**Product**
A twin-motor fixed-wing mapping drone, electric, flown by autopilot over long strips of land.

**Who needs it and why**
- Survey departments of towns, water boards and power utilities map rivers, lines and catchments too long for a multicopter.
- They buy by tender. Each figure must be shown on a delivered aircraft, and spares are ordered singly for years.

**What it must do**
- Carry a 0.3 kg camera looking straight down: body 111 × 59 × 30 mm, lens barrel 62 mm across and 28 mm long.
- Fly 2 hours on one charge and land with 15 % of the charge left.
- Draw 105 W in cruise, from a 14.8 V battery that suits the crews' chargers.
- Reach 70 km/h, to make headway in wind.
- Survive gusts that load it to 4 g.

**Launch and recovery**
- One person launches it, without runway or launcher.
- It comes down in a small field with no approach path, on grass or soil, at 5.5 m/s or less. Camera and battery must be fit to fly again.
- Recovery must still work if the flight controls lose their power.

**Size and mass**
- Under 4 kg at take-off, the limit of the crews' operating class.
- Comes apart without tools; no piece longer than 1.2 m.

**Service**
- Any spare wing or tail part fits any aircraft.
- Dry-weather use.

**Business**
- 300 aircraft a year.
- Mid-priced: cost matters, but flight time wins the tender.
- We are a small builder of light foam aircraft. We have no people or room for composite lay-up, and tooling money is limited.

**Design reasoning**

**Two hours on a small battery**

I start with energy. Two hours at 105 W is 210 Wh; with 15 % left in the pack that asks for 247 Wh. A four-cell 16 Ah pack holds 14.8 × 16 = 237 Wh and would last only 1.9 h, so I take 18 Ah: 266 Wh in 1.35 kg, over a third of the aircraft. I plan on 3.75 kg in the air.

At 105 W the drag has to be low, so span matters. At 15 m/s a 2.1 m wing has about 0.8 N of induced drag and a 1.5 m wing about 1.5 N. With half the electrical power reaching the air, the difference costs some 20 W and would cut the flight to about 1.8 h. I take 2.1 m and 0.53 m² of wing. The loading is then 36.8 / 0.53 = 69 N/m², and with a lift coefficient of 1.2 it stalls at 9.7 m/s. A throw alone may fall some 3 m/s short, which the motors' 23 N a side can add in about 0.3 s. Running blades could cut the thrower, so the autopilot must be set to start them only once the aircraft has left the hand and is clear.

**Where the weight sits**

Pushers behind the wing would leave clean air ahead of it. But they move 0.25 kg of motors and propellers back by some 360 mm. Even with no steel pin in the tail, the pack would have to go about 44 mm forward to balance them. It has only 41 mm of nose ahead of it, and that tapers to a tip. So the motors pull, from nacelles 264 mm out, and the blade tips pass about 55 mm from the fuselage. The pack lies in the nose, the camera under the wing, the avionics behind it and the recovery gear behind those. A 53 g steel pin, glued into the cap at the boom's end, offsets the heavy pack: without it the balance would fall at 23 % of the mean chord, ahead of the 25 % I allow. With it the balance falls at y = 55, or 26 %.

For the tail I compare three layouts. A conventional one needs a third removable surface and joint. An inverted V would reach far below the belly. An upright V needs two panels and two servos and stays clear of the grass. Raised by 30°, only sin² 30° = a quarter of its area works as a fin, so directional stability must be proved in flight; if it is too weak, the panels must stand steeper.

**A wing that comes off**

A one-piece wing fails the 1.2 m limit, so it splits at the fuselage. Lay-up is ruled out, so moulded foam gives the shape and bought carbon tubes carry the bending. Two 700 mm joiners, 12 × 10 and 10 × 8 mm, slide through glued sleeves into tubes in both wings. Two tubes also hold the wing's incidence.

At 4 g one wing lifts 4 × 36.8 / 2 = 74 N, about 0.44 m outside the joint: 32 N m. The joiners, ground 0.1 mm under size, have a combined second moment of about 760 mm⁴, so the larger sees 32,000 × 5.95 / 760 = 251 MPa. Roll-wrapped tube bears about 600. Beyond x = 350 a 10 × 8 mm spar carries on alone: 49 N at 0.32 m is 16 N m, or 280 MPa on its 58 mm³. Two plywood ribs 158.5 mm apart hand that moment to the wing tubes. The outer one sees 16 / 0.1585 + 49 = 150 N, about 5 MPa on a 10 × 3 mm hole.

A snap hook at each root only stops the wing sliding off, and a finger frees it through the camera hatch. The tail panels plug in on a 6 mm spar and a 3 mm pin 80 mm ahead of it, with a finger catch.

**Thrust and control**

Each motor turns a 280 mm propeller directly. At 840 rpm/V the motor gives 0.0114 N m/A, so the 37 A expected standing still makes 0.42 N m against a peak rating of 0.43. That is too close for an estimate, so the autopilot must limit each motor to 36 A, or 0.41 N m, by the measured current. I expect 23 N a side, more than the aircraft's weight from the pair. Pitch times unloaded speed is 0.14 m × 207 turns/s = 29 m/s, which leaves room above 70 km/h. A 2 mm aluminium plate carries the motor and spreads its heat; three screws free it from the front.

An aileron is about 425 × 52 mm. Fully deflected at 80 km/h it needs roughly 0.1 N m. A 9 g servo peaks at 0.22 N m, and its 16 mm arm on a 21 mm horn makes that 0.29 at the surface. The ruddervators are smaller and use the same servo.

**Coming down without an approach**

A deep-stall landing needs a working elevator, which the brief denies me. I use a parachute. A 1.5 m canopy has 1.77 m²; with a drag coefficient of 1.5 it brings 3.75 kg down at 4.8 m/s.

A servo arm holds the front of the parachute hatch, and a loose plywood tongue holds the rear. When the arm swings away, a spring lifts the front with 4.4 N into the airflow. The hatch rolls up and leaves, drawing out a pilot chute, which pulls the bag with about 12 N, eight times its weight. The bay has plumb walls, so nothing holds the bag back. Four bridle legs run from the root ribs, ahead of and behind the balance, so it hangs level. The latch servo runs from the avionics supply behind its own fuse, not from the flight servos' supply.

Both supplies come from the main pack, and a dead pack would leave the hatch shut. So a 30 g reserve battery lies on the hatch rim, within reach through the camera hatch, and takes over the avionics supply through a diode. Its 7.4 V × 0.45 Ah = 3.3 Wh carry the avionics' 5.5 W for 0.6 h, far longer than any descent. The autopilot must be set to open the hatch when the main pack fails in flight. Crews plug the reserve in first: if the autopilot starts, it works. A start does not show how full it is, so they charge it whenever they charge the main pack. Its charger goes in the kit.

Touchdown brings 0.5 × 3.75 × 4.8² = 43 J. A cushion on a bare 5 mm foam skin would push the skin in, so three U-shaped foam webs, moulded into the fuselage, stand on EVA cushions and carry the battery and camera plates. Under the two camera webs the cushions bear about 4 × 22 × 18 mm × 0.35 MPa = 550 N, or 5.5 J over 10 mm. The ground and the crushing webs must take most of the rest. The lens sits 23 mm up, so flat cushions still leave 13 mm before the ground gives. Plywood strips carry the boom's pull past the open parachute bay.

**Making 300 a year**

Bead foam needs fourteen moulds. That is the main tooling; ribs, posts and landing webs taper by 1° or more so that they release. Wings, covers and hatches are 45 g/l, because tubes carry the wing. The fuselage, tail and control surfaces are 80 g/l, because they take the landing and the horns. Flat covers are die-cut, and each shape serves both wings. Decks and the bulkhead are laser-cut plywood, which needs no tool. Root ribs, tail fittings and lids are sintered nylon, with the tube bores drilled afterwards. Only the small screw boss earns an injection mould: 22 an aircraft is 6,600 a year.

**Wires and order of work**

The pack feeds a board just behind it through an anti-spark plug, with a 40 A fuse for each motor. One connector in each wing root carries two power and five signal contacts and mates as the wing slides home. The tail sockets float by 0.4 mm, so their contacts carry no flight load.

The decks, with the autopilot and receivers already on them, are glued into the starboard half in a comb jig, the leads are laid, and the port half closes over them. Sleeves, ribs and tail fittings follow, then data radio, board and camera through the hatches. Sleeves and wing tubes are glued on jigs that set their pitch, which is what makes spare wings fit.

**Check against the brief**

- Two hours with 15 % left: to be tested. The pack's 0.85 × 266 = 226 usable Wh last 2.15 h at 105 W, and two hours at up to 113 W, which a full flight must prove.
- 105 W in cruise: to be tested at 3.75 kg. The larger pack, its counterweight and the reserve battery raise the induced drag by 0.1 N, which costs about 3 W.
- 14.8 V battery: met, with four cells of 3.7 V. Whether the crews' chargers suit 18 Ah and an XT90 plug must be asked of the buyer.
- 70 km/h: to be tested. The light outer wing twists; I estimate that the ailerons keep only a third of their effect at 80 km/h, so the autopilot stops there. If roll control is poor at 70, the wings, each moulded in one piece, need the 80 g/l foam.
- 4 g: met in the tubes at 280 MPa or less; the foam is to be tested.
- Camera: met, 0.3 kg looking down through a 56 mm port. The 111 mm body passes between doublers 114 mm apart, and the 62 mm barrel through a 65 mm hole.
- Hand launch: to be tested at 3.75 kg, which stalls at 9.7 m/s, with the delayed motor start and the height it costs. The longest delay that a throw from shoulder height allows must be calculated first.
- Under 4 kg: to be shown on the scales. I calculate about 3.75 kg; the first aircraft must be weighed and balanced.
- No piece over 1.2 m, no tools: met. The wing with its hook is 1.0 m, and the propeller stays on, turned along the span.
- 5.5 m/s: 4.8 by calculation, to be tested, as is drift into a small field.
- Camera and battery fit to fly again: to be tested by drops at 57 J, which is 3.75 kg at the 5.5 m/s allowed. The webs crush a little each time and need inspection, and hard ground is outside the design. As the cushions take so little, the force on camera and battery must be worked out before the drops; if it is too high, the cushions must be thicker or the canopy larger.
- Recovery without flight-control power: met by the separate supply if only the servos' supply fails. If the main pack is dead, the reserve battery keeps autopilot and latch running for 0.6 h by calculation: to be tested before release, by opening the hatch with the main pack unplugged.
- Interchangeable spares: to be tested with gauges on the first sets.
- Dry-weather use: met, but no more than that; the nose inlet is open to rain.
- No lay-up: met.
- 300 a year: not shown. It takes 4,500 foam mouldings, and the hours in moulds and glue jigs have yet to be added up.
- Tender: open. The figures must be shown on an aircraft as delivered, and motors, servos and connectors need a stock or a second source to keep single spares on sale for years.
- Cost: not costed. The fourteen moulds and the bought parts must be priced before any tooling is ordered.

One more weak spot: the propeller's axis is 128 mm up and its radius 140 mm. A blade that stops upright meets the ground 12 mm before the cushions do. It turns aside or breaks, so crews carry spares. This is not solved: the controllers need a sensor to park the blades level, or the nacelles must rise by more than 22 mm to clear the ground on flat cushions.

design.py (build123d, millimetres) builds the pieces and their assembly, and ends with product, the parts list, where each made piece names the folder of its shop programs. Its other words: bodies: what moves as one, the first standing still; joins: how the copies of a body hold; joints: a tree, each at 0 in the pose drawn; loops: pins that close a linkage; cables: drawn only; order: each copy with the way it comes from, and how far; show: about six seconds of the product at work; yearly: how many are made in a year; spec: the ratings, loads, sizes and flows of such a product; drives: what moves each axis; tools: tool points with their payload; balances: it walks, flies, swims or balances. Part 1 of 3:

FILE: design.py
"""Twin-motor V-tail mapping drone. X runs along the span (+X is port), the nose points to -Y, the wing root's leading edge is at Y = 0."""
import math
from functools import cache
from itertools import accumulate

from build123d import *


# ---- EPO bead foam, in grams a litre
LIGHT_FOAM = 45  # the hatches, and what lies on carbon tubes: wings, wing covers and spar strips
FIRM_FOAM = 80  # the fuselage, which takes the landing, and the thin tail and control surfaces

# ---- Fuselage. Rows: y, half width, keel, spine, height of the widest line, flat share of the belly
FUSELAGE = [(-270, 2, 106, 110, 108, 0.15), (-269.5, 8, 100, 116, 108, 0.15), (-268, 15, 92, 123, 107, 0.15), (-261, 26, 79, 134, 106, 0.15),
            (-245, 39, 62, 146, 105, 0.15), (-215, 52, 44, 159, 103, 0.18), (-170, 62, 27, 170, 101, 0.25), (-110, 68, 15, 176, 100, 0.38), (-40, 70, 10, 177, 100, 0.53),
            (60, 70, 10, 174, 100, 0.53), (165, 69, 10, 168, 100, 0.53), (270, 58, 17, 157, 98, 0.45), (380, 45, 30, 142, 94, 0.38),
            (480, 35, 44, 127, 89, 0.3), (560, 30, 52, 116, 85, 0.25), (640, 23, 58, 102, 81, 0.2), (678, 17, 62, 93, 78, 0.2),
            (690, 10, 69, 85, 77, 0.2)]
CROWN, BILGE = 2.2, 2.2  # fullness above and below the widest line
WALL, GROOVE_SKIN = 5, 3  # foam wall, and the foam left outside a plate's groove
KEEL, SILL, NOSE_SILL, CHUTE_SILL, SEAM, GLUE = 10, 128, 117, 112, 0.6, 0.1
SLIP, CATCH_PLAY = 0.4, 0.5  # play in a cut or printed hole, and behind a hook's barb
ROOM_FROM, BOOM_FROM, DUCT_TO, FITTING_WALL = -256, 516, 600, 1
INLET_W, INLET_H, BROW_Y, BROW_ANGLE = 23, 15, -236, 20  # ahead of BROW_Y the hatch seam climbs to the inlet's upper edge
HATCHES = {"battery": (-280, 0, NOSE_SILL), "camera": (48, 172, SILL), "autopilot": (172, 252, SILL), "parachute": (292, 440, CHUTE_SILL)}  # from, to, sill
HATCH_WALL, HATCH_END = 4, 4
CHUTE_RAKE, CHUTE_BEVEL, HATCH_SWING = 8, 8, 25  # degrees: the parachute hatch's front seam and its rear wall lean forward, so that it swings up freely
TONGUE_W, TONGUE_L, TONGUE_ROOT, TONGUE_PLAY, TONGUE_DROP = 24, 5, 9, 0.2, 6
RIM_OPENINGS = {"battery": (-231, 2), "camera": (64, 158), "autopilot": (186, 238)}
MAGNETS = {"battery": ((-45.5, -195), (45.5, -195), (0, -9)), "camera": ((0, 57), (0, 165)), "autopilot": ((0, 179), (0, 245))}  # 8 N a pair
HATCH_PEGS = {"battery": ((-48, -183), (48, -183)), "camera": ((-38, 54), (35, 166)), "autopilot": ((-22, 178), (35, 246))}  # each hatch fits one way only
GRIPPED, GRIP_L, GRIP_H = ("camera", "autopilot"), 18, 4  # finger notches; the battery hatch lifts by the inlet
MAGNET_D, MAGNET_H, PEG_D, PEG_H = 8, 2, 5, 4
CONE_D, CONE_H, CONE_ANGLE = 9, 3, 30  # the hatches' pegs are cones, which leave their holes at a slant
SEAM_PEGS = [(-190, 47), (-128, 28), (24, 164), (230, 25), (400, 44), (468, 114)]  # y, z
LENS_Y, LENS_PORT_D = 125, 56
CUSHION_X, CUSHION_Y, CUSHION_L, CUSHION_W = 29, 110, 150, 22  # EVA of 0.35 MPa, softer than the landing frames that stand on them
NOSE_CUSHION, NOSE_CUSHION_Y = (46, 40), -122  # of the same sheet, under the battery

# ---- Plates in the fuselage: from y, to y, underside, thickness
PLY = 2
PLATES = {"battery": (-230, 62, 77, 3), "camera": (84, 166, 45, 2), "tray": (192, 306, 78, 2), "latch": (292, 306, 96, 4), "floor": (308, 440, 58, 2),
          "nose rim": (BROW_Y + 1, 15, NOSE_SILL - 2, 2), "rim": (20, 256, SILL - 2, 2), "bar": (440, 450, CHUTE_SILL + PLY + TONGUE_PLAY, 2)}
GROOVE_LAND, GROOVE_FLARE, GROOVE_END = 0.8, 1.2, 0.8  # a groove's parallel depth, its lead-in, and its play at each end
LEDGED, LEDGE_W, LEDGE_H = {"battery": (-205, 0), "camera": (88, 162)}, 8, 7  # from y, to y: shelves of foam under the two heavy plates
RIM_W, LUG_W, TAB_W, TAB_X = 4.5, 13.6, 8, {"tray": 42, "latch": 40, "floor": 32}  # these three plates are tabbed into the bulkhead
DOUBLER_X, DOUBLER_Y, DOUBLER_Z = 57, (22, 191), (84, 120)
TAIL_DOUBLER_Y, TAIL_DOUBLER_Z, TAIL_DOUBLER_L, TAIL_DOUBLER_H = 196, 88, 312, 10  # its front end and its middle line
BULKHEAD_Y, BULKHEAD_T, EAR_H = 306, 2, 5
FRAME_Y, FRAME_T = 440, 6
BAY = [(BULKHEAD_Y + BULKHEAD_T, 45), (FRAME_Y, 27.5)]  # y, half width: the parachute's bay has plumb walls and no overhang
BUMPER_Z, STOP_W, STOP_H, STOP_T, STOP_TAB = (88, 106), 56, 13, 3, 36  # the battery's stops, fore and aft

# ---- Landing frames. Rows: the plate carried, y, thickness at the seam, and (x, z) of the opening's foot and head
LANDING_FRAMES = [("battery", -128, 24, (8, 35), (30, 80)), *(("camera", LENS_Y + way * 42, 18, (18, 24), (60, 84)) for way in (-1, 1))]
FRAME_DRAFT = 1
LEAD_LANES = (31, 35, 39)  # heights at which the leads pass through the camera's frames

# ---- Wing. Stations: x, leading edge, chord, thickness
WING_Z, ANHEDRAL = 86, 1.5
SIDE_X, RIB_T = 72, 3
JOINT_X, ROOT_X = SIDE_X + RIB_T, SIDE_X + 2 * RIB_T
ROOT, KINK, TIP = (ROOT_X, 0, 330, 36), (350, 0, 272, 30), (1000, -45, 186, 21)
WING_TIP = [(1012, -45, 183, 20, 1), (1024, -43, 177, 18, 3), (1035, -38, 165, 15, 7), (1044, -28, 143, 10, 12), (1050, -10, 102, 4, 17)]  # and the rise
FOIL = [(0.09, 0), (0.05, 0.025), (0.025, 0.07), (0.007, 0.15), (0, 0.27), (0.007, 0.4), (0.025, 0.54), (0.05, 0.67), (0.1, 0.82), (0.2, 0.97), (0.3, 1),
        (0.4, 0.97), (0.5, 0.89), (0.6, 0.77), (0.7, 0.62), (0.85, 0.34), (1, 0)]  # flat-bottomed section: shares of chord and thickness
EDGE, WING_SKIN, COVER_T, LEDGE = 2.6, 3, 3, 4  # trailing edge 2.6 thick
HOLLOW_FROM, INNER_HOLLOW_TO, OUTER_HOLLOW_TO, HOLLOW_STEP, HOLLOW_END = 0.07, 0.9, 0.7, 550, 994
WING_RIBS = [(190, 4), (226, 4), (302, 4), (350, 7), (450, 4), (HOLLOW_STEP, 4), (685, 4), (790, 4), (890, 4)]  # x, thickness
TUBES = {"main": (85, 100, 14), "rear": (180, 95, 12)}  # y, z, the sleeve's diameter
TUBE_WALL, TUBE_PLAY, JOINER_L = 1, 0.1, 2 * KINK[0]
SPAR_D, SPAR_L, SPAR_FROM, SPAR_SWEEP = 10, 730, (-173, 69), -4.5  # 16 N m at the kink in a 4 g gust: 280 MPa
SPAR_RIBS, SPAR_RIB_T, SPAR_RIB_Y = {"inner": 184.5, "outer": 343}, 3, (42, 193)
SPAR_RIB_FEET, SPAR_RIB_WINDOW = ((SPAR_RIB_Y[0], 101), (167, SPAR_RIB_Y[1])), (132, 99, 56, 11)
RIB_WINDOWS = [(125, 103, 48, 20), (220, 98, 42, 14), (266, 94, 40, 8)]  # y, z, length, height
PLUG_Y, PLUG_Z, PLUG_SCREWS, PLUG_BOSS, PLUG_WINDOW = 50, 100, 34, 8, (50, 14)  # ahead of the camera's shaft, beside the power board
LEAD_Y = 130
PLUG_BODY, PLUG_L, PLUG_FLANGE, FLANGE_FROM, FLANGE_TO = (26, 10), 15, (41, 12.5), 2.2, 3.7  # the flange lies that far behind the mating face
HOOK_Y, HOOK_T, HOOK_W, BARB = 162, 1.8, 10, 1.4
AILERON_FROM, AILERON_L, AILERON_SHARE, AILERON_Z = 560, 425, 0.76, 6
AILERON_HINGES, AILERON_SERVO, AILERON_THROW = (30, 210, 390), 90, (-28, 22)

# ---- Nacelles and propellers
MOTOR_X, MOTOR_Y, MOTOR_Z = 264, -34, 128
MOUNT_T, COWL_WALL, MOUNT_SCREW_R, FIREWALL_T, INSERT_D, TUNNEL_D = 3, 1.2, 20.1, 4, 3.8, 32
MOTOR_PLATE_T, MOTOR_PLATE_ARM, VENT_R, PHASE_SLEEVE_D = 2, 7, 12, 7.4
INSERT_L = FIREWALL_T + MOUNT_T - MOTOR_PLATE_T  # up to the motor plate, so that the screws clamp metal on metal
COWL_LIP, NACELLE_SEAM_Y, NACELLE_SEAM_W, NACELLE_SEAM_FROM = -41, -3, 1.2, 108
FIREWALL_Y = MOTOR_Y + MOUNT_T + FIREWALL_T  # its back, where the foam begins
NACELLE = [(-44, 24, 104, 152, 128), (-26, 31, 97, 154, 116), (0, 39, 91, 156, 101), (25, 43, 90, 157, 99), (60, 42, 91, 156, 99),
           (100, 37, 92, 150, 100), (140, 28, 94, 136, 101), (182, 10, 96, 108, 101)]
NACELLE_ROOM = [(22, 34, 92, 151, 104), (70, 33, 92, 149, 104), (105, 28, 92, 142, 104), (140, 20, 92, 129, 104), (162, 12, 92, 116, 104)]
MOTOR_HOLES = [(9.5, 0), (-9.5, 0), (0, 12.5), (0, -12.5)]  # M3 on the 19 x 25 cross of a 28 mm stator
MOTOR_D, PROP_SEAT, PROP_HUB, PROP_D, PROP_PITCH, PROP_LEAN = 35, 41, 9, 280, 140, {1: 44, -1: 27}  # this pitch draws 37 A standing, on a full pack
BEARINGS_AT = (1, 25)
BLADE_FOIL = [(1, -0.15), (0.6, -0.35), (0.2, -0.4), (0.04, -0.22), (0, 0), (0.04, 0.27), (0.2, 0.55), (0.6, 0.5), (1, 0.15)]
BLADE = [(5, 11, 6), (20, 15, 5), (40, 23, 3.4), (62, 26, 2.8), (90, 22, 2.2), (118, 15, 1.6), (PROP_D / 2, 7, 1)]  # radius, chord, thickness
ESC_Y, ESC_COVER, ESC_SCREWS = 133, (56, 72), (44, 60)

# ---- Tail. Stations: distance from the vertex, leading edge, chord, thickness
TAIL_Z, TAIL_ANGLE, STUB_FROM, STUB_TO = 72, 30, 8, 64
TAIL_ROOT, TAIL_TIP = (STUB_TO + RIB_T, 523, 165, 19), (352, 580, 108, 12)
TAIL_CAP = [(360, 583, 103, 11), (366, 589, 93, 9), (370, 598, 78, 6), (372, 610, 58, 4)]
TAIL_HINGE_Y, RUDDER_FROM, RUDDER_L, RUDDER_HINGES, RUDDER_SERVO, RUDDER_THROW = 641, 76, 240, (18, 120, 222), 38, (-20, 28)
TAIL_SPAR_Y, TAIL_SPAR_D, TAIL_SPAR_FROM, TAIL_SPAR_L, TAIL_PLAY = 612, 6, 12, 290, 0.05
TAIL_PIN_Y, TAIL_PIN_D, TAIL_PIN_FROM, TAIL_PIN_L = 532, 3, 57, 20  # sets the incidence within 0.04 degrees
TAIL_LEAD_Y, TAIL_PLUG, TAIL_SOCKET_L, SOCKET_FLOAT, STUB_WALL = 574, (11, 5), 8, 0.4, 1.6
CATCH_Y, CATCH_FROM, CATCH_Z, CATCH_PAD, CATCH_POCKET = 548, 46, 6.5, 15, (18, 16)
WEIGHT_D, WEIGHT_L, WEIGHT_AT, WEIGHT_TILT = 12, 60, (0, 606, 93), 6  # offsets the battery; it slopes with the boom's spine

# ---- Servos and linkages
ARM, HORN, LINK, BALL_X, ROD_D, ROD_IN, ROD_THREAD, SOCKET_L = 16, 21, 65, 4.8, 2, 9, 12, 16
SERVO_T, SERVO_EARS, EAR_FROM, EAR_TO = 12, (-8.5, 19.5), -11.5, -9.5
LID_T, LID, LID_CENTRE, LID_SCREWS = 1.6, (57, 43), (-11.5, 3.5), ((-35, 12), (12, 12))
LID_Z = -SERVO_T / 2 - LID_T
WING_SERVO_Z, TAIL_SERVO_Z = -LID_Z - AILERON_Z, -1  # the output shaft above the hinge line
BOSS_D, BOSS_L, HINGE_D, HINGE_L, HINGE_GAP, END_GAP = 6, 8, 3, 14, 1, 1.5
HORN_T, HORN_FOOT = 2, (8, 24)
LATCH_Y, SEAT_FROM, SEAT_W, SEAT_T, SEAT_SCREW_X = 281, 270, 66, 3, 26
EJECTOR_Y, EJECTOR_D, EJECTOR_WIRE, EJECTOR_COILS, EJECTOR_FREE = 299, 9, 0.6, 7, 28  # presses the hatch against its latch with 4.4 N

# ---- Equipment
BATTERY, BATTERY_Y, BATTERY_STRAPS, STRAP_W, STRAP_T = (74, 185, 51), -136, (-160, -85), 20, 1.2
RESERVE, RESERVE_AT, TAPE = (55, 30, 13), (4, 32), (50, 28, 2)  # on the hatch rim, between the battery hatch and the camera hatch
STOP_Y = BATTERY_Y + BATTERY[1] / 2 + CATCH_PLAY
BALANCE_Y = 55  # the centre of gravity, at 26 % of the mean chord
CAMERA, PAD_T, CAMERA_STRAP_X, CAMERA_STRAP_W, LENS_D = (111, 59, 30), 4, 40, 12, 62
LOOP_W, LOOP_R = 20, 21  # the camera's lifting loop
BOARD, BOARD_Y, BOARD_HOLES, DRIVER_D = (84, 96, 1.6), 10, (40, 86), 8
BOARD_PADS = {"battery": (0, -39), "controller": (35, -38), "wing": (37, 8), "radio": (-37, 26), "servo rail": (-30, 42), "autopilot": (-9.5, 42), "pulses": (7, 42), "latch": (31, 42), "reserve": (-22, 10)}
FUSE_AT, FUSE_PEG_D = (18.4, -13), 2.4
XT90, XT60 = (21, 10, 10.9, 4.5), (15.6, 8, 7.2, 3.5)  # length, width, pitch and diameter of the contacts
XT_SOCKET_H, XT_MATED_H, XT_HOLE = 13, 22, 4.5
RADIO_AT, AIRSPEED_AT = (-50, -120), (50, -112)
COMPASS, COMPASS_Y = (20, 20, 6), 372  # 145 from the nearest magnet, 280 from the power leads
AUTOPILOT_AT, GNSS_AT, RECEIVER_AT, SWITCH_AT = (0, 214), (-28, 254), (30, 254), (59, 225, 68)
CHUTE_Y, CHUTE_H, CHUTE_PLAY, PILOT, PILOT_Y = (312, 423), 62, 3.5, (44, 50, 10), 342
BRIDLE_EYES = [(40, 119), (160, 121)]  # y, z: on the root ribs, ahead of and behind the centre of gravity
BRIDLE_Y, BRIDLE_SLOT, BRIDLE_H, LANYARD_X = 346, 8, 1750, 16  # the four legs meet BRIDLE_H above the wing
HELIX_Y, HELIX_Z, HELIX_D, HELIX_H, HELIX_PLATE_D = 270, 151, 20, 35, 24
ROD_ANTENNA_AT, ROD_ANTENNA_LEAN, SMA_D, SMA_L, SMA_NUT = (41, 30), 8, 6.35, 11.4, 2  # SMA, 1/4-36
WHIPS, WHIP_Y, WHIP_D, WHIP_L, WHIP_HOLE = [(9, 94, 0), (-13, 94, -13)], 468, 2.5, 162, 35  # x and z of the foot, lean
PITOT_X, PITOT_Z, PITOT_TIP, PITOT_L, PITOT_D = 43.5, 88, -284, 68, 6
PITOT_BOSS = (-244, 27)  # from y, length

LOW = (Align.CENTER, Align.CENTER, Align.MIN)
CUT, KEEP = Mode.SUBTRACT, Mode.INTERSECT


# ======== Plain features ========
def block(x0, x1, y0, y1, z0, z1):
    return Solid.make_box(x1 - x0, y1 - y0, z1 - z0, Plane((x0, y0, z0)))


def rod(d, start, way, length):
    return Solid.make_cylinder(d / 2, length, Plane(start, z_dir=way))


def peg(d, start, way, length, draft=2):
    """A round pin that narrows by its draft."""
    return Solid.make_cone(d / 2, d / 2 - length * tan(draft), length, Plane(start, z_dir=way))


def tan(degrees):
    return math.tan(math.radians(degrees))


def between(rows, at):
    """The row at that place, straight between its neighbours."""
    a, b = next(((a, b) for a, b in zip(rows, rows[1:]) if at <= b[0]), rows[-2:])
    return tuple(u + (v - u) * (at - a[0]) / (b[0] - a[0]) for u, v in zip(a, b))


def corners(size, centre=(0, 0)):
    return [(centre[0] + i * size[0] / 2, centre[1] + j * size[1] / 2) for i in (-1, 1) for j in (-1, 1)]


def mirrored(piece):
    with BuildPart() as part:
        add(piece)
        mirror(about=Plane.YZ, mode=Mode.REPLACE)
    return part.part


# ======== Skin ========
def even(rows, count):
    """Rows at even steps on curves that pass through the given ones and never overshoot them."""
    steps = [math.hypot(b[0] - a[0], 3 * max(abs(v - u) for u, v in zip(a[1:4], b[1:4]))) for a, b in zip(rows, rows[1:])]
    rates = [[(v - u) / h for u, v in zip(a, b)] for a, b, h in zip(rows, rows[1:], steps)]
    slopes = [rates[0], *([2 * p * q / (p + q) if p * q > 0 else 0 for p, q in zip(a, b)] for a, b in zip(rates, rates[1:])), rates[-1]]
    out = []
    for i in range(count):
        s, k = i * sum(steps) / (count - 1), 0
        while k < len(steps) - 1 and s > steps[k]:
            s, k = s - steps[k], k + 1
        t, h = s / steps[k], steps[k]
        out.append(tuple((1 + 2 * t) * (1 - t) ** 2 * a + t * (1 - t) ** 2 * h * p + t * t * (3 - 2 * t) * b + t * t * (t - 1) * h * q
                         for a, b, p, q in zip(rows[k], rows[k + 1], slopes[k], slopes[k + 1])))
    return out


def pod_points(half, keel, spine, mid, flat=0.1):
    """Half a section as (x, z), from the edge of the flat belly to the spine."""
    turns = [math.radians(15 * k) for k in range(6)]
    low = [(half * (flat + (1 - flat) * math.sin(t) ** (2 / BILGE)), mid - (mid - keel) * math.cos(t) ** (2 / BILGE)) for t in turns]
    return low + [(half * math.cos(t) ** (2 / CROWN), mid + (spine - mid) * math.sin(t) ** (2 / CROWN)) for t in turns] + [(0, spine)]


def both_sides(points):
    return points + [(-x, z) for x, z in points[::-1] if x]


def spacing(points):
    return [0, *accumulate(math.dist(a, b) for a, b in zip(points, points[1:]))]


def pod(rows, x=0):
    """A smooth body along Y through rows."""
    knots, sections = spacing(both_sides(pod_points(*rows[len(rows) // 3][1:]))), []
    for y, *sizes in rows:
        points = [Vector(x + u, y, z) for u, z in both_sides(pod_points(*sizes))]
        sections.append(Wire([Edge.make_spline(points, parameters=knots), Edge.make_line(points[-1], points[0])]))
    return Solid.make_loft(sections)


def nacelle(x=0):
    """It turns from a round nose into a blister on the wing, so each section is divided evenly."""
    sections, steps = [], range(33)
    for y, *sizes in even(NACELLE, 14):
        line = Edge.make_spline([Vector(x + u, y, z) for u, z in both_sides(pod_points(*sizes))])
        points = [line @ (k / steps[-1]) for k in steps]
        sections.append(Wire([Edge.make_spline(points, parameters=list(steps)), Edge.make_line(points[-1], points[0])]))
    return Solid.make_loft(sections)


FAIR_LINES = even(FUSELAGE, 400)


def hull_row(y, wall=0):
    """The fuselage's row at y, that far under the skin."""
    a, row, b = (between(FAIR_LINES, y + k) for k in (-1, 0, 1))
    half, keel, spine = (row[i] + way * wall * math.hypot(1, (b[i] - a[i]) / 2) for i, way in ((1, -1), (2, 1), (3, -1)))
    return y, half, keel, spine, *row[4:]


def half_width(y, z, wall):
    _, half, keel, spine, mid, flat = hull_row(y, wall)
    if z >= mid:
        return half * (1 - ((z - mid) / (spine - mid)) ** CROWN) ** (1 / CROWN)
    return half * (flat + (1 - flat) * (1 - ((mid - z) / (mid - keel)) ** BILGE) ** (1 / BILGE))


@cache
def hull():
    return pod(even(FUSELAGE, 44))


@cache
def hull_room(wall, y0, y1):
    stations = [y0, *(r[0] for r in FUSELAGE if y0 + 8 < r[0] < y1 - 8), y1]
    stations = sorted({*stations, *((a + b) / 2 for a, b in zip(stations, stations[1:]))})
    return pod(even([hull_row(y, wall) for y in stations], len(stations) + 3))


OUTER = Location((KINK[0], 0, WING_Z), (0, ANHEDRAL, 0))  # the outer panel's underside
TAIL = Location((0, 0, TAIL_Z), (0, -TAIL_ANGLE, 0))  # the port tail panel's middle plane


def wing_row(x):
    return (*between([ROOT, KINK, TIP], x), WING_Z - max(x - KINK[0], 0) * tan(ANHEDRAL))


def tip_rows():
    return [wing_row(TIP[0]), *((*r[:4], wing_row(TIP[0])[4] + r[4]) for r in WING_TIP)]


def chord_y(x, share):
    _, lead, chord, *_ = wing_row(x)
    return lead + share * chord


def wing_section(x, lead, chord, thick, z):
    points = [Vector(x, lead + u * chord, z + h * thick + EDGE * u * u) for u, h in FOIL]
    heel = Vector(x, lead + chord, z)
    return Wire([Edge.make_spline(points, parameters=spacing([(u, h / 9) for u, h in FOIL])), Edge.make_line(points[-1], heel), Edge.make_line(heel, points[0])])


def tail_section(s, lead, chord, thick, edge=EDGE):
    """A symmetrical NACA section with a blunt trailing edge."""
    shares = (0.006, 0.025, 0.07, 0.15, 0.3, 0.5, 0.75, 1)
    upper = [(u, 5 * (0.2969 * u ** 0.5 - 0.126 * u - 0.3516 * u ** 2 + 0.2843 * u ** 3 - 0.1036 * u ** 4)) for u in shares]
    ring = [(u, -h, -1) for u, h in upper[::-1]] + [(0, 0, 0)] + [(u, h, 1) for u, h in upper]
    points = [Vector(s, lead + u * chord, h * thick + side * edge * u * u / 2) for u, h, side in ring]
    return Wire([Edge.make_spline(points, parameters=spacing([(u, h / 9) for u, h, _ in ring])), Edge.make_line(points[-1], points[0])])


def root_slab(x0, x1):
    return Solid.extrude(Face(wing_section(x0, *wing_row(ROOT_X)[1:])), (x1 - x0, 0, 0))


def tail_slab(s0, s1):
    """The tail's root section, a little proud of the panel."""
    return Solid.make_loft([tail_section(s, TAIL_ROOT[1] - 1, TAIL_ROOT[2] + 1, TAIL_ROOT[3] + 2) for s in (s0, s1)], ruled=True)


@cache
def wing_skin():
    with BuildPart() as part:
        add(Solid.make_loft([wing_section(*wing_row(r[0])) for r in (ROOT, KINK, TIP)], ruled=True))
        add(Solid.make_loft([wing_section(*r) for r in tip_rows()]))
    return part.part


@cache
def tail_skin():
    with BuildPart() as part:
        add(Solid.make_loft([tail_section(*TAIL_ROOT), tail_section(*TAIL_TIP)], ruled=True))
        add(Solid.make_loft([tail_section(*r) for r in (TAIL_TIP, *TAIL_CAP)]))
    return part.part


def propeller(hand):
    """Two blades along Y; it pulls toward +Z when it turns about hand * Z."""
    with BuildPart() as part:
        Cylinder(9, PROP_HUB, align=LOW)
        sections = []
        for r, chord, thick in BLADE:
            angle = min(math.degrees(math.atan(PROP_PITCH / (2 * math.pi * r))), 12 + r * 0.6)
            points = [Vector(hand * (u - 0.45) * chord, 0, h * thick) for u, h in BLADE_FOIL]
            section = Wire([Edge.make_spline(points, parameters=spacing([(u, h / 5) for u, h in BLADE_FOIL])), Edge.make_line(points[-1], points[0])])
            sections.append(Location((0, r, PROP_HUB / 2), (0, hand * angle, 0)) * section)
        with PolarLocations(0, 2):
            add(Solid.make_loft(sections))
        Hole(2.55)
    return part.part


def motor_place(side):
    return Location((side * MOTOR_X, MOTOR_Y, MOTOR_Z), (90, 0, 0))


def rotor_place(side, z=0):
    return motor_place(side) * Location((0, 0, z), (0, 0, side * PROP_LEAN[side]))


# ======== Fuselage ========
def top(plate):
    return sum(PLATES[plate][2:])


def plate_edge(plate, inset=0, y0=None, y1=None):
    """A plate's edge follows the skin and lies in a groove of the wall."""
    start, end, z, t = PLATES[plate]
    y0, y1 = start if y0 is None else y0, end if y1 is None else y1
    count = max(round((y1 - y0) / 14), 1)
    return [(min(half_width(y, h, GROOVE_SKIN) for h in (z, z + t)) - inset, y) for y in (y0 + (y1 - y0) * k / count for k in range(count + 1))]


def plate_outline(plate, inset=0, y0=None, y1=None):
    return Face(Wire.make_polygon(both_sides(plate_edge(plate, inset, y0, y1))))


def plate_blank(plate, play=0):
    start, end, z, t = PLATES[plate]
    return Solid.extrude(Pos(0, 0, z - play) * plate_outline(plate, -play, start - play, end + play), (0, 0, t + 2 * play))


def plate_groove(plate):
    """The port groove: snug at its bottom, flared at its mouth, and longer than the plate."""
    _, _, z, t = PLATES[plate]
    low, high, seat = z - GLUE / 2, z + t + GLUE / 2, LEDGE_W - GROOVE_FLARE - GROOVE_LAND if plate in LEDGED else GROOVE_LAND
    edge, sections = plate_edge(plate), []
    for x, y in [(edge[0][0], edge[0][1] - GROOVE_END), *edge[1:-1], (edge[-1][0], edge[-1][1] + GROOVE_END)]:
        profile = [(-5, low - GROOVE_FLARE), (x - seat - GROOVE_FLARE, low - GROOVE_FLARE), (x - seat, low), (x + 3 * GLUE, low),
                   (x + 3 * GLUE, high), (x - GROOVE_LAND, high), (x - GROOVE_LAND - GROOVE_FLARE, high + GROOVE_FLARE), (-5, high + GROOVE_FLARE)]
        sections.append(Wire.make_polygon([(u, y, h) for u, h in profile]))
    return Solid.make_loft(sections, ruled=True)


def wall_filling(edge, z0, z1):
    """All that lies to port of that line in plan."""
    return Solid.extrude(Face(Wire.make_polygon([(x, y, z0) for x, y in (*edge, (90, edge[-1][1]), (90, edge[0][1]))])), (0, 0, z1 - z0))


def tab_places(plate):
    return both_sides([(TAB_X[plate], BULKHEAD_Y + BULKHEAD_T / 2)])


def bulkhead_outline():
    """It lies in a groove up to the sill; above that its ears locate the parachute hatch."""
    y = BULKHEAD_Y + BULKHEAD_T
    points = pod_points(*hull_row(y, GROOVE_SKIN)[1:])[:7]
    ears = [(half_width(y, z, HATCH_WALL + SLIP), z) for z in (CHUTE_SILL - SEAM, CHUTE_SILL + EAR_H)]
    return Face(Wire.make_polygon(both_sides([*points, (half_width(y, CHUTE_SILL, GROOVE_SKIN), CHUTE_SILL - SEAM), *ears])))


def bulkhead_groove():
    """Flared at its mouth like those of the plates, and open at the sill."""
    front, back, sections = BULKHEAD_Y - GLUE / 2, BULKHEAD_Y + BULKHEAD_T + GLUE / 2, []
    for y, inset in ((front - GROOVE_FLARE, WALL), (front, -GLUE / 2), (back, -GLUE / 2), (back + GROOVE_FLARE, WALL)):
        points = pod_points(*hull_row(BULKHEAD_Y + BULKHEAD_T, GROOVE_SKIN + inset)[1:])[:7]
        sill = (half_width(BULKHEAD_Y, CHUTE_SILL, GROOVE_SKIN + inset), CHUTE_SILL + 1)
        sections.append(Wire.make_polygon([(x, y, z) for x, z in both_sides([*points, sill])]))
    return Solid.make_loft(sections, ruled=True)


def landing_frame(plate, y, thick, foot, head):
    """The port half of a U-shaped web that stands on the cushions. Its plate lies in a slot with a flared mouth; leads and air pass through the U."""
    start, end, z, t = PLATES[plate]
    low, high = z - GLUE / 2, z + t + GLUE / 2
    (_, under), (_, over) = (between([foot[::-1], head[::-1]], h) for h in (low, high))
    lead_in = 2 * GROOVE_FLARE
    with BuildPart() as part:
        with BuildSketch(Plane.XZ.offset(-y)):
            Polygon((-5, 0), (90, 0), (90, head[1]), head, foot, (-5, foot[1]), align=None)
        extrude(amount=thick, both=True)
        with BuildSketch():
            Polygon(*((x, y + way * (thick / 2 + x * tan(FRAME_DRAFT))) for x, way in ((-5, -1), (90, -1), (90, 1), (-5, 1))), align=None)
        extrude(amount=head[1], mode=KEEP)
        with BuildSketch(Plane.XZ.offset(-end - GROOVE_END)):
            Polygon((under - lead_in, low - lead_in), (under + lead_in, low), (90, low), (90, high), (over + lead_in, high), (over - lead_in, high + lead_in), align=None)
        extrude(amount=end - start + 2 * GROOVE_END, mode=CUT)
    return part.part


# X runs aft along the port wall of the parachute's bay, and Z into the wall
TAIL_DOUBLER = Location(Plane((between(BAY, TAIL_DOUBLER_Y)[1], TAIL_DOUBLER_Y, TAIL_DOUBLER_Z), Vector(BAY[1][::-1]) - Vector(BAY[0][::-1]),
                              (BAY[1][0] - BAY[0][0], BAY[0][1] - BAY[1][1], 0)))


def tail_doubler_groove():
    """It sinks the doubler flush into the bay's wall, and is open to the seam through the frame behind the bay."""
    wall, half, sections = Plane(TAIL_DOUBLER), (TAIL_DOUBLER_H + GLUE) / 2, []
    for along in (-GROOVE_END, TAIL_DOUBLER_L + GROOVE_END):
        x, y, z = wall.from_local_coords((along, 0, PLY))
        profile = both_sides([(half + SLIP, -5), (half + SLIP, x - PLY), (half, x - GROOVE_LAND), (half, x)])
        sections.append(Wire.make_polygon([(u, y, z + h) for h, u in profile]))
    return Solid.make_loft(sections, ruled=True)


def hatch_opening(name, gap=0, bevel=0):
    y0, y1, sill = HATCHES[name]
    y0, y1, height = y0 + gap, y1 - gap, 220 - sill
    front = [(y0, sill + (BROW_Y - y0) * tan(BROW_ANGLE)), (BROW_Y, sill)] if y0 < BROW_Y else [(y0, sill)]
    above = [(y1 - height * tan(bevel), 220), (y0 - height * tan(CHUTE_RAKE) * (name == "parachute"), 220)]
    return Solid.extrude(Face(Wire.make_polygon([(-100, y, z) for y, z in (*front, (y1, sill), *above)])), (200, 0, 0))


def fuselage_ports():
    """Openings across the seam: air inlet, lens port and the seat of the antenna plate."""
    with BuildPart() as part:
        with BuildSketch(Plane.XZ.offset(-ROOM_FROM - 6)):
            with Locations((0, SILL)):
                RectangleRounded(INLET_W, 2 * INLET_H, 2)
        extrude(amount=30)
        add(rod(LENS_PORT_D, (0, LENS_Y, 0), (0, 0, 1), KEEL + WALL + 4))
        add(rod(HELIX_PLATE_D + 2 * GLUE, (0, HELIX_Y, HELIX_Z), (0, 0, 1), 12))
        add(rod(12, (0, HELIX_Y, HELIX_Z), (0, 0, -1), 16))
    return part.part


def plug_window(x0, x1):
    return Solid.extrude(Plane((x0, PLUG_Y, PLUG_Z), (0, 1, 0), (1, 0, 0)) * Face.make_rect(*PLUG_WINDOW), (x1 - x0, 0, 0))


def hook_window(x0, x1):
    return block(x0, x1, HOOK_Y - BARB - 0.5, HOOK_Y + HOOK_T + 2.5, PLUG_Z - HOOK_W / 2 - 0.5, PLUG_Z + HOOK_W / 2 + 0.5)


def wall_window(x0, x1):
    """Lightens the thick wall between the windows of doubler and root rib."""
    y, z, length, height = RIB_WINDOWS[0]
    with BuildPart() as part:
        with BuildSketch(Plane((x0, y, z), (0, 1, 0), (1, 0, 0))):
            SlotOverall(length, height)
        extrude(amount=x1 - x0)
    return part.part


def whip_place(k):
    x, z, lean = WHIPS[k]
    return Location((x, WHIP_Y, z), (0, lean, 0))


def fuselage_holes(side):
    """Drilled after moulding: place, way, diameter, depth."""
    whip = Plane(whip_place(side < 0))
    holes = [(tuple(whip.origin + whip.z_dir * WHIP_HOLE), tuple(-whip.z_dir), WHIP_D + GLUE, WHIP_HOLE + 1)]
    if side > 0:
        holes += [((*ROD_ANTENNA_AT, 168), (0, 0, -1), 9, 22), ((PITOT_X, PITOT_BOSS[0], PITOT_Z), (0, 1, 0), PITOT_D + GLUE, PITOT_BOSS[1] + 3)]
    return holes


@cache
def fuselage_shell():
    """The port half as moulded, without its peg holes."""
    frames = [landing_frame(*row) for row in LANDING_FRAMES]
    with BuildPart() as room:
        add(hull_room(WALL, ROOM_FROM, BOOM_FROM - 5))
        add(block(DOUBLER_X + PLY, 90, DOUBLER_Y[0] - 4, DOUBLER_Y[1] + 0.5, PLATES["battery"][2] - LEDGE_H, 200), mode=CUT)  # flat seat for the doubler
        add(block(-90, 90, FRAME_Y, FRAME_Y + FRAME_T, PLATES["floor"][2] - 3, 200), mode=CUT)
        add(block(-90, 90, HELIX_Y - 20, HELIX_Y + 28, HELIX_Z - 6, 200), mode=CUT)
        add(block(-90, 90, WHIP_Y - 5, WHIP_Y + 5, WHIPS[0][1] + 2, 200), mode=CUT)  # web that holds the whips
        for y, z in SEAM_PEGS:
            add(block(-90, 90, y - 7, y + 7, *((z - 6, 200) if z > 100 else (0, z + 6))), mode=CUT)
        add(block(-90, 90, ROOM_FROM - 1, BATTERY_Y - BATTERY[1] / 2 - CATCH_PLAY, *BUMPER_Z), mode=CUT)  # the battery's bumper
        add(wall_filling([between(BAY, y)[::-1] for y in (BULKHEAD_Y + 1, FRAME_Y + 1)], top("floor") - 1, CHUTE_SILL + 2), mode=CUT)
        for plate, span in LEDGED.items():
            add(wall_filling(plate_edge(plate, LEDGE_W, *span), PLATES[plate][2] - LEDGE_H, PLATES[plate][2] + 1), mode=CUT)
        add(frames, mode=CUT)
        seat = [(between(BAY, y)[1] + GROOVE_LAND, y) for y in (TAIL_DOUBLER_Y, BOOM_FROM)]
        add(wall_filling(seat, TAIL_DOUBLER_Z - TAIL_DOUBLER_H / 2, TAIL_DOUBLER_Z + TAIL_DOUBLER_H / 2), mode=CUT)  # seat for the tail doubler
    with BuildPart() as part:
        add(hull())
        split(bisect_by=Plane.YZ)
        add(root_slab(30, SIDE_X))
        add([room.part, tail_valley()], mode=CUT)
        add(tail_seats(), mode=CUT)
        add([hatch_opening(name) for name in HATCHES], mode=CUT)
        add(fuselage_ports(), mode=CUT)
        for plate in PLATES:
            add(plate_blank(plate, GLUE / 2) if plate == "bar" else plate_groove(plate).cut(*frames), mode=CUT)
        add(bulkhead_groove(), mode=CUT)
        add(tail_doubler_groove(), mode=CUT)
        add(block(-1, TONGUE_W / 2 + SLIP, FRAME_Y - 1, FRAME_Y + FRAME_T + 1, CHUTE_SILL - TONGUE_DROP, top("bar")), mode=CUT)  # the tongue swings down in here
        add([rod(d + GLUE, (40, y, z), (1, 0, 0), 40) for y, z, d in TUBES.values()], mode=CUT)
        add(wall_window(40, 80), mode=CUT)
        add([plug_window(40, 80), hook_window(40, 80), block(30, 70, BRIDLE_Y - BRIDLE_SLOT / 2, BRIDLE_Y + BRIDLE_SLOT / 2, CHUTE_SILL - 6, CHUTE_SILL + 1)], mode=CUT)
    return part.part


@cache
def fuselage_moulding(side):
    with BuildPart() as part:
        add(fuselage_shell() if side > 0 else mirrored(fuselage_shell()))
        if side > 0:
            add([rod(12, SWITCH_AT, (1, 0, 0), 10), rod(7 + GLUE, SWITCH_AT, (-1, 0, 0), 10)], mode=CUT)
            add(rod(2 * PITOT_D, (PITOT_X, PITOT_BOSS[0], PITOT_Z), (0, 1, 0), PITOT_BOSS[1]))
            add([peg(PEG_D + 1 + GLUE, (0, y, z), (1, 0, 0), PEG_H + 2) for y, z in SEAM_PEGS], mode=CUT)
        else:
            add([peg(PEG_D + 1, (0, y, z), (1, 0, 0), PEG_H + 1) for y, z in SEAM_PEGS])
    return part.part


def drilled(moulding, holes):
    with BuildPart() as part:
        add(moulding)
        add([rod(d, at, way, depth) for at, way, d, depth in holes], mode=CUT)
    return part.part


def make_fuselage_port():
    return drilled(fuselage_moulding(1), fuselage_holes(1))


def make_fuselage_starboard():
    return drilled(fuselage_moulding(-1), fuselage_holes(-1))


def hatch_grip(name):
    """The finger notch through both lower edges."""
    y0, y1, sill = HATCHES[name]
    with BuildPart() as part:
        with BuildSketch(Plane.YZ):
            with Locations(((y0 + y1) / 2, sill)):
                Trapezoid(GRIP_L + GRIP_H, 2 * GRIP_H, 60)
        extrude(amount=100, both=True)
    return part.part


def hatch(name):
    """A foam cap with end walls, and posts for its two pegs and its magnets."""
    y0, y1, sill = HATCHES[name]
    with BuildPart() as room:
        add(hull_room(HATCH_WALL, ROOM_FROM, BOOM_FROM))
        add(block(-90, 90, y0 + SEAM + HATCH_END, y1 - SEAM - HATCH_END, sill - 3, 200), mode=KEEP)
        for x, y in MAGNETS[name]:
            add(peg(MAGNET_D + 9, (x, y, sill + 50), (0, 0, -1), 60, 1.5), mode=CUT)
        for x, y in HATCH_PEGS[name]:
            add(peg(CONE_D + 4, (x, y, sill + 50), (0, 0, -1), 60, 1.5), mode=CUT)
    with BuildPart() as part:
        add(hull())
        add(hatch_opening(name, SEAM), mode=KEEP)
        add(room.part, mode=CUT)
        add([rod(MAGNET_D + GLUE, (x, y, sill), (0, 0, 1), MAGNET_H) for x, y in MAGNETS[name]], mode=CUT)
        add([peg(CONE_D, (x, y, sill), (0, 0, -1), CONE_H, CONE_ANGLE) for x, y in HATCH_PEGS[name]])
        if name in GRIPPED:
            add(hatch_grip(name), mode=CUT)
    return part.part


def make_battery_hatch():
    return hatch("battery")


def make_camera_hatch():
    return hatch("camera")


def make_autopilot_hatch():
    return hatch("autopilot")


def make_parachute_hatch():
    """Open in front, so that the air gets under it once the spring has lifted it. Only the latch and a loose tongue hold it."""
    y0, y1, sill = HATCHES["parachute"]
    with BuildPart() as room:
        add(hull_room(HATCH_WALL, ROOM_FROM, BOOM_FROM))
        add(block(-90, 90, y0 - 20, y1 - SEAM - TONGUE_ROOT + 1, sill - 3, 200), mode=KEEP)
    with BuildPart() as part:
        add(hull())
        add(hatch_opening("parachute", SEAM, CHUTE_BEVEL), mode=KEEP)
        add(room.part, mode=CUT)
        for outline in (hatch_plate_outline, tongue_root_outline):
            extrude(Pos(0, 0, sill) * outline(GLUE / 2), PLY, dir=(0, 0, 1), mode=CUT)
    return part.part


def tongue_root_outline(play=0):
    rear = HATCHES["parachute"][1] - SEAM
    return Face(Wire.make_polygon(both_sides([(half_width(y, CHUTE_SILL + PLY, GROOVE_SKIN) + play, y) for y in (rear - TONGUE_ROOT - play, rear + 10 * play)])))


def make_hatch_tongue():
    """It lies under the hatch bar, and slips out forward when the hatch has swung up by 15 degrees."""
    with BuildPart() as part:
        with BuildSketch():
            add(tongue_root_outline())
            with Locations((0, FRAME_Y)):
                RectangleRounded(TONGUE_W, 2 * TONGUE_L, 2)
        extrude(amount=PLY)
    return part.part


def hatch_plate_outline(play=0):
    front = HATCHES["parachute"][0] + SEAM
    return Face(Wire.make_polygon(both_sides([(half_width(y, CHUTE_SILL + PLY, 2.5) + play, y) for y in (front - 10 * play, BULKHEAD_Y - SEAM + play)])))


def make_hatch_plate():
    """The latch arm lies over this plate and the ejector spring under it."""
    with BuildPart() as part:
        extrude(hatch_plate_outline(), PLY, dir=(0, 0, 1))
        with Locations((LANYARD_X, EJECTOR_Y)):
            Hole(1.5)
    return part.part


def make_battery_plate():
    with BuildPart() as part:
        with BuildSketch():
            add(plate_outline("battery"))
            with Locations([(side * (BATTERY[0] / 2 + 1.5), y) for side in (-1, 1) for y in BATTERY_STRAPS]):
                RectangleRounded(3, STRAP_W + 2, 1, mode=CUT)
            with Locations([(0, BATTERY_Y - 2 + k * 35) for k in range(-2, 3)]):
                RectangleRounded(56, 28, 6, mode=CUT)
            with Locations([(side * 49, STOP_Y - 4) for side in (-1, 1)]):
                RectangleRounded(16, 40, 6, mode=CUT)
            with Locations([(side * 51, BATTERY_STRAPS[1] + 1) for side in (-1, 1)]):
                RectangleRounded(11, 22, 4, mode=CUT)
            with Locations((0, STOP_Y + STOP_T / 2)):
                Rectangle(STOP_TAB + 2 * GLUE, STOP_T + 2 * GLUE, mode=CUT)
            with Locations((0, BOARD_Y)):
                RectangleRounded(76, 72, 8, mode=CUT)
            with Locations([(side * 51, BOARD_Y + 6) for side in (-1, 1)]):
                RectangleRounded(11, 68, 4, mode=CUT)  # leads from the autopilot
            with Locations(corners(BOARD_HOLES, (0, BOARD_Y))):
                Circle(BOSS_D / 2 + GLUE, mode=CUT)
        extrude(amount=PLATES["battery"][3])
    return part.part


def make_battery_stop():
    """Stands in the battery plate behind the pack. Drawn flat: Y is up from the plate."""
    with BuildPart() as part:
        with BuildSketch() as sketch:
            Rectangle(STOP_W, STOP_H, align=(Align.CENTER, Align.MIN))
            fillet(sketch.vertices().group_by(Axis.Y)[-1], 4)
            Rectangle(STOP_TAB, PLATES["battery"][3] + 2, align=(Align.CENTER, Align.MAX))
            chamfer(sketch.vertices().group_by(Axis.Y)[0], 1)
        extrude(amount=STOP_T)
    return part.part


def make_camera_plate():
    with BuildPart() as part:
        with BuildSketch():
            add(plate_outline("camera"))
            with Locations((0, LENS_Y)):
                Circle(LENS_D / 2 + 1.5, mode=CUT)
            with Locations(corners((2 * CAMERA_STRAP_X, CAMERA[1] + 3), (0, LENS_Y))):
                RectangleRounded(CAMERA_STRAP_W + 2, 3, 1, mode=CUT)
        extrude(amount=PLATES["camera"][3])
    return part.part


def make_camera_pad():
    with BuildPart() as part:
        with BuildSketch():
            RectangleRounded(100, CAMERA[1] - 1, 5)
            Circle(LENS_D / 2 + 7)
            Circle(LENS_D / 2 + 0.5, mode=CUT)
        extrude(amount=PAD_T)
    return part.part


def make_autopilot_tray():
    with BuildPart() as part:
        with BuildSketch():
            add(plate_outline("tray"))
            with Locations([(side * 42, AUTOPILOT_AT[1]) for side in (-1, 1)]):
                RectangleRounded(22, 32, 5, mode=CUT)
            with Locations((0, 254)):
                RectangleRounded(14, 30, 5, mode=CUT)
            with Locations(AUTOPILOT_AT, GNSS_AT, RECEIVER_AT):
                RectangleRounded(26, 14, 4, mode=CUT)
            with Locations((0, BULKHEAD_Y)):
                RectangleRounded(72, 62, 6, mode=CUT)
            with Locations(tab_places("tray")):
                Rectangle(TAB_W, BULKHEAD_T)
        extrude(amount=PLATES["tray"][3])
    return part.part


def make_damping_pad():
    with BuildPart() as part:
        with BuildSketch():
            RectangleRounded(46, 34, 4)
            RectangleRounded(28, 16, 4, mode=CUT)
        extrude(amount=PAD_T)
    return part.part

def make_servo_seat():
    """Carries the latch servo and the ejector spring; two screws hold it to the latch bar."""
    with BuildPart() as part:
        with BuildSketch():
            with Locations((0, SEAT_FROM)):
                RectangleRounded(SEAT_W, PLATES["latch"][1] - SEAT_FROM, 5, align=(Align.CENTER, Align.MIN))
            with Locations((sum(SERVO_EARS) / 2, LATCH_Y)):
                Rectangle(23 + SLIP, SERVO_T + SLIP, mode=CUT)
            with Locations([(x, LATCH_Y) for x in SERVO_EARS] + both_sides([(SEAT_SCREW_X, EJECTOR_Y)])):
                Circle(1.1, mode=CUT)
            with Locations((0, EJECTOR_Y)):
                Circle(EJECTOR_D / 2 + GLUE, mode=CUT)
        extrude(amount=SEAT_T)
    return part.part


def make_latch_bar():
    with BuildPart() as part:
        with BuildSketch():
            add(plate_outline("latch"))
            with Locations(both_sides([(SEAT_SCREW_X, EJECTOR_Y)])):
                Circle(BOSS_D / 2 + GLUE, mode=CUT)
            with Locations(tab_places("latch")):
                Rectangle(TAB_W, BULKHEAD_T)
        extrude(amount=PLATES["latch"][3])
    return part.part


def make_ejector_spring():
    with BuildPart() as part:
        Cylinder(EJECTOR_D / 2, CHUTE_SILL - top("latch"), align=LOW)
        Hole(EJECTOR_D / 2 - EJECTOR_WIRE)
    return part.part


def make_parachute_floor():
    with BuildPart() as part:
        with BuildSketch():
            add(plate_outline("floor"))
            for y in (COMPASS_Y - 35, COMPASS_Y + 36):
                with Locations((0, y)):
                    RectangleRounded(2 * round(between(BAY, y)[1]) - 22, 40, 8, mode=CUT)
            with Locations(tab_places("floor")):
                Rectangle(TAB_W, BULKHEAD_T)
        extrude(amount=PLATES["floor"][3])
    return part.part


def rim(plate, hatches, lugs=()):
    """A frame under these hatches, with their magnets, peg holes, and driver holes over the board's screws. A lug runs from one point to another."""
    with BuildPart() as part:
        with BuildSketch():
            add(plate_outline(plate))
            add([plate_outline(plate, RIM_W, *RIM_OPENINGS[name]) for name in hatches], mode=CUT)
            for start, end in lugs:
                SlotCenterPoint((Vector(start) + Vector(end)) / 2, end, LUG_W)
            for name in hatches:
                with Locations(*MAGNETS[name]):
                    Circle((MAGNET_D + SLIP) / 2, mode=CUT)
                with Locations(*HATCH_PEGS[name]):
                    Circle((CONE_D + SLIP) / 2, mode=CUT)
            with Locations(corners(BOARD_HOLES, (0, BOARD_Y))):
                Circle(DRIVER_D / 2, mode=CUT)
        extrude(amount=PLY)
    return part.part


def make_nose_rim():
    """Its cross bar lies behind the fuses, which pull out on either side of the rear magnet's lug."""
    return rim("nose rim", ["battery"], zip(MAGNETS["battery"], (*HATCH_PEGS["battery"], (0, RIM_OPENINGS["battery"][1]))))


def make_hatch_rim():
    with BuildPart() as part:
        add(rim("rim", ["camera", "autopilot"]))
        with BuildSketch():
            with Locations((-10, PLATES["rim"][0] + 15)):
                RectangleRounded(76, 18, 6)
            with Locations(ROD_ANTENNA_AT):
                Circle(3.25)
        extrude(amount=PLY, mode=CUT)
    return part.part


def make_hatch_bar():
    """Lies in the frame behind the bay, flush with its face, and holds the hatch's tongue down."""
    with BuildPart() as part:
        with BuildSketch():
            add(plate_outline("bar"))
        extrude(amount=PLY)
    return part.part


def make_bulkhead():
    """The front wall of the parachute's bay; it jigs the tray, the latch bar and the floor."""
    with BuildPart() as part:
        with BuildSketch():
            add(bulkhead_outline())
            with Locations((0, 41)):
                RectangleRounded(62, 22, 8, mode=CUT)  # leads to the tail
            with Locations((0, 78)), GridLocations(21, 0, 3, 1):
                Circle(8, mode=CUT)
            with Locations((0, top("latch"))):
                RectangleRounded(SEAT_W + 3, 40, 3, align=(Align.CENTER, Align.MIN), mode=CUT)  # the latch comes out this way
            for plate, x in TAB_X.items():
                _, _, z, t = PLATES[plate]
                with Locations(both_sides([(x, z + t / 2)])):
                    Rectangle(TAB_W + 2 * GLUE, t + 2 * GLUE, mode=CUT)
            with Locations(both_sides([(BAY[0][1] + WALL, TAIL_DOUBLER_Z)])):
                Rectangle(2 * (WALL + SLIP), TAIL_DOUBLER_H + 2 * SLIP, mode=CUT)  # the tail doublers pass here
        extrude(amount=BULKHEAD_T)
    return part.part


def make_doubler():
    """Drawn flat: X runs aft and Y up."""
    with BuildPart() as part:
        with BuildSketch():
            with Locations((DOUBLER_Y[0], DOUBLER_Z[0])):
                RectangleRounded(DOUBLER_Y[1] - DOUBLER_Y[0], DOUBLER_Z[1] - DOUBLER_Z[0], 4, align=(Align.MIN, Align.MIN))
            for y, z, d in TUBES.values():
                with Locations((y, z)):
                    Circle((d + SLIP) / 2, mode=CUT)
            with Locations(RIB_WINDOWS[0][:2]):
                RectangleRounded(*RIB_WINDOWS[0][2:], 4, mode=CUT)
            with Locations((PLUG_Y, PLUG_Z)):
                RectangleRounded(PLUG_BODY[0] + 4, PLUG_WINDOW[1], 3, mode=CUT)
            with Locations((HOOK_Y - 0.1, PLUG_Z)):
                Rectangle(HOOK_T + 2.6, HOOK_W + 1, align=(Align.MIN, Align.CENTER), mode=CUT)
        extrude(amount=PLY)
    return part.part


def make_tail_doubler():
    """Carries the boom's pull past the open parachute bay when the tail swings down on landing. Drawn flat: X runs aft and Y up."""
    with BuildPart() as part:
        with BuildSketch():
            RectangleRounded(TAIL_DOUBLER_L, TAIL_DOUBLER_H, 3, align=(Align.MIN, Align.CENTER))
        extrude(amount=PLY)
    return part.part


def make_antenna_plate():
    with BuildPart() as part:
        Cylinder(HELIX_PLATE_D / 2, PLY, align=LOW)
        Hole(3.25)
    return part.part


def cushion_notch():
    """Keeps the lens's view clear."""
    edge, floor, y = -CUSHION_W / 2, LENS_PORT_D / 2 - CUSHION_X, LENS_Y - CUSHION_Y
    return [(edge, y - LENS_PORT_D / 2), (floor, y - LENS_PORT_D / 4), (floor, y + LENS_PORT_D / 4), (edge, y + LENS_PORT_D / 2)]


def make_belly_cushion():
    with BuildPart() as part:
        with BuildSketch():
            SlotOverall(CUSHION_L, CUSHION_W, rotation=90)
            Polygon(*cushion_notch(), align=None, mode=CUT)
        extrude(amount=KEEL / 2, both=True)
    return part.part


def make_nose_cushion():
    with BuildPart() as part:
        with BuildSketch():
            RectangleRounded(*NOSE_CUSHION, CUSHION_W / 2)
        extrude(amount=-KEEL)
    return part.part


# ======== Wing ========
HINGE_SWEEP = math.degrees(math.atan2(chord_y(TIP[0], AILERON_SHARE) - chord_y(KINK[0], AILERON_SHARE), TIP[0] - KINK[0]))
AILERON = OUTER * Location((AILERON_FROM - KINK[0], chord_y(AILERON_FROM, AILERON_SHARE), AILERON_Z), (0, 0, HINGE_SWEEP))  # X is the hinge line
RUDDER = Location((RUDDER_FROM, TAIL_HINGE_Y, 0))  # in the tail panel
SPAR = OUTER * Location((*SPAR_FROM, COVER_T + SPAR_D / 2), (0, 0, SPAR_SWEEP))


def servo_ahead(rise):
    """From the hinge line to the servo's shaft."""
    return math.sqrt(LINK ** 2 - (HORN - ARM + rise) ** 2)


WING_SERVO = AILERON * Location((AILERON_SERVO, -servo_ahead(WING_SERVO_Z), WING_SERVO_Z))
TAIL_SERVO = RUDDER * Location((RUDDER_SERVO, -servo_ahead(TAIL_SERVO_Z), TAIL_SERVO_Z))


def channel(d, length, depth):
    """A round-topped groove along X, open downward, with draft."""
    with BuildPart() as part:
        with BuildSketch(Plane.YZ):
            with BuildLine():
                r, foot = d / 2, d / 2 + depth * tan(1)
                ThreePointArc((r, 0), (0, r), (-r, 0))
                Polyline((-r, 0), (-foot, -depth), (foot, -depth), (r, 0))
            make_face()
        extrude(amount=length, dir=(1, 0, 0))
    return part.part


def panel_outline(rear_edge, grow, shift=0):
    """A cover's outline. Its rear edge is given from the root outward as x and share of the chord."""
    front_edge = [(x, HOLLOW_FROM, -1) for x, _ in (rear_edge[0], rear_edge[-1])]
    return Face(Wire.make_polygon([(x - shift, chord_y(x, u) + way * grow) for x, u, way in (*front_edge, *((x, u, 1) for x, u in rear_edge[::-1]))]))


def inner_cover_outline(play=0):
    return panel_outline([(x, INNER_HOLLOW_TO) for x in (ROOT_X - play, KINK[0] - 0.1 + play)], LEDGE + play)


def outer_cover_outline(play=0):
    root, step, tip = KINK[0] + 0.1 - 5 * play, HOLLOW_STEP + LEDGE / 2 + play, HOLLOW_END + LEDGE + play
    return panel_outline([(root, INNER_HOLLOW_TO), (step, INNER_HOLLOW_TO), (step, OUTER_HOLLOW_TO), (tip, OUTER_HOLLOW_TO)], LEDGE + play, KINK[0])


def hollow_section(x, share):
    _, lead, chord, thick, z = wing_row(x)
    upper = FOIL[FOIL.index(min(FOIL)):]
    line = [between(upper, HOLLOW_FROM), *(p for p in upper if HOLLOW_FROM < p[0] < share), between(upper, share)]
    roof = [Vector(x, lead + u * chord, z + h * thick + EDGE * u * u - WING_SKIN) for u, h in line]
    feet = [Vector(x, p.Y + way * 0.5, z - 2) for p, way in ((roof[-1], 1), (roof[0], -1))]
    return Wire([Edge.make_spline(roof, parameters=[(p.Y - lead) / chord for p in roof]), *Wire.make_polygon([roof[-1], *feet, roof[0]], close=False).edges()])


def wing_hollow(x0, x1, share):
    """The room under the upper skin, open downward."""
    return Solid.make_loft([hollow_section(x, share) for x in (x0, x1)], ruled=True)


def lead_y(x):
    """The line of the cable notches."""
    return LEAD_Y if x < MOTOR_X else chord_y(x, 0.47)


MOUNT_SCREWS = [(MOUNT_SCREW_R * math.cos(math.radians(a)), MOUNT_SCREW_R * math.sin(math.radians(a))) for a in (30, 150, 270)]


def motor_bore():
    """All ahead of the firewall's seat, the air tunnel behind it, and the pockets that locate its inserts."""
    with BuildPart() as part:
        add(block(MOTOR_X - 36, MOTOR_X + 36, FIREWALL_Y - 80, FIREWALL_Y, MOTOR_Z - 36, MOTOR_Z + 32))
        add(peg(TUNNEL_D, (MOTOR_X, FIREWALL_Y, MOTOR_Z), (0, 1, 0), 73, 1))
        add([peg(9, (MOTOR_X + x, FIREWALL_Y, MOTOR_Z + z), (0, 1, 0), 2) for x, z in MOUNT_SCREWS])
    return part.part


def nacelle_seam():
    """The line over the nacelle's crown where its nose meets the wing."""
    with BuildPart() as part:
        add(block(MOTOR_X - 50, MOTOR_X + 50, NACELLE_SEAM_Y, NACELLE_SEAM_Y + NACELLE_SEAM_W, NACELLE_SEAM_FROM, 170))
        add(pod([nacelle_row(y, NACELLE_SEAM_W) for y in (NACELLE_SEAM_Y - 1, NACELLE_SEAM_Y + NACELLE_SEAM_W + 1)], MOTOR_X), mode=CUT)
    return part.part


def surface_cutout(length):
    return block(-END_GAP, length + END_GAP, -HINGE_GAP, 120, -40, 40)


@cache
def wing_moulding():
    with BuildPart() as room:
        add([wing_hollow(ROOT_X + LEDGE, KINK[0] - 1, INNER_HOLLOW_TO), wing_hollow(KINK[0] + 1, HOLLOW_STEP - 1, INNER_HOLLOW_TO),
             wing_hollow(HOLLOW_STEP + 1, HOLLOW_END, OUTER_HOLLOW_TO)])
        add(pod(NACELLE_ROOM, MOTOR_X))
        with BuildSketch(Plane.XZ):
            for x, thick in WING_RIBS:
                with Locations((x, wing_row(x)[4] + 17)):
                    Trapezoid(thick + 1, 44, 89, rotation=180)
        extrude(amount=300, both=True, mode=CUT)
        add([peg(BOSS_D + 8, (x, y, WING_Z + 70), (0, 0, -1), 75, 1) for x, y in corners(ESC_SCREWS, (MOTOR_X, ESC_Y))], mode=CUT)
        add([WING_SERVO * peg(BOSS_D + 7, (x, y, 25), (0, 0, -1), 40, 1) for x, y in LID_SCREWS], mode=CUT)
    with BuildPart() as part:
        add(wing_skin())
        add(nacelle(MOTOR_X))
        add(room.part, mode=CUT)
        extrude(Pos(0, 0, WING_Z + COVER_T) * inner_cover_outline(0.2), 5, dir=(0, 0, -1), mode=CUT)
        add(OUTER * Solid.extrude(Pos(0, 0, COVER_T) * outer_cover_outline(0.2), (0, 0, -5)), mode=CUT)
        add(AILERON * surface_cutout(AILERON_L), mode=CUT)
        add([motor_bore(), nacelle_seam()], mode=CUT)
        add([Pos(JOINT_X, y, z) * channel(d + GLUE, JOINER_L / 2 + TUBE_PLAY - JOINT_X, 16) for y, z, d in TUBES.values()], mode=CUT)
        add(SPAR * channel(SPAR_D + GLUE, SPAR_L, 14), mode=CUT)
        add(block(JOINT_X, ROOT_X + 8, PLUG_Y - PLUG_WINDOW[0] / 2, PLUG_Y + PLUG_WINDOW[0] / 2, WING_Z, PLUG_Z + PLUG_WINDOW[1] / 2), mode=CUT)
        for x, thick in WING_RIBS[:6]:
            add(Pos(x - thick / 2 - 1, lead_y(x), wing_row(x)[4] + 12) * channel(22 if x < MOTOR_X else 10, thick + 2, 12), mode=CUT)
        add([rod(BOSS_D + GLUE, (x, y, WING_Z), (0, 0, 1), LID_T + BOSS_L) for x, y in corners(ESC_SCREWS, (MOTOR_X, ESC_Y))], mode=CUT)
        add([WING_SERVO * rod(BOSS_D + GLUE, (x, y, LID_Z), (0, 0, 1), LID_T + BOSS_L) for x, y in LID_SCREWS], mode=CUT)
    return part.part
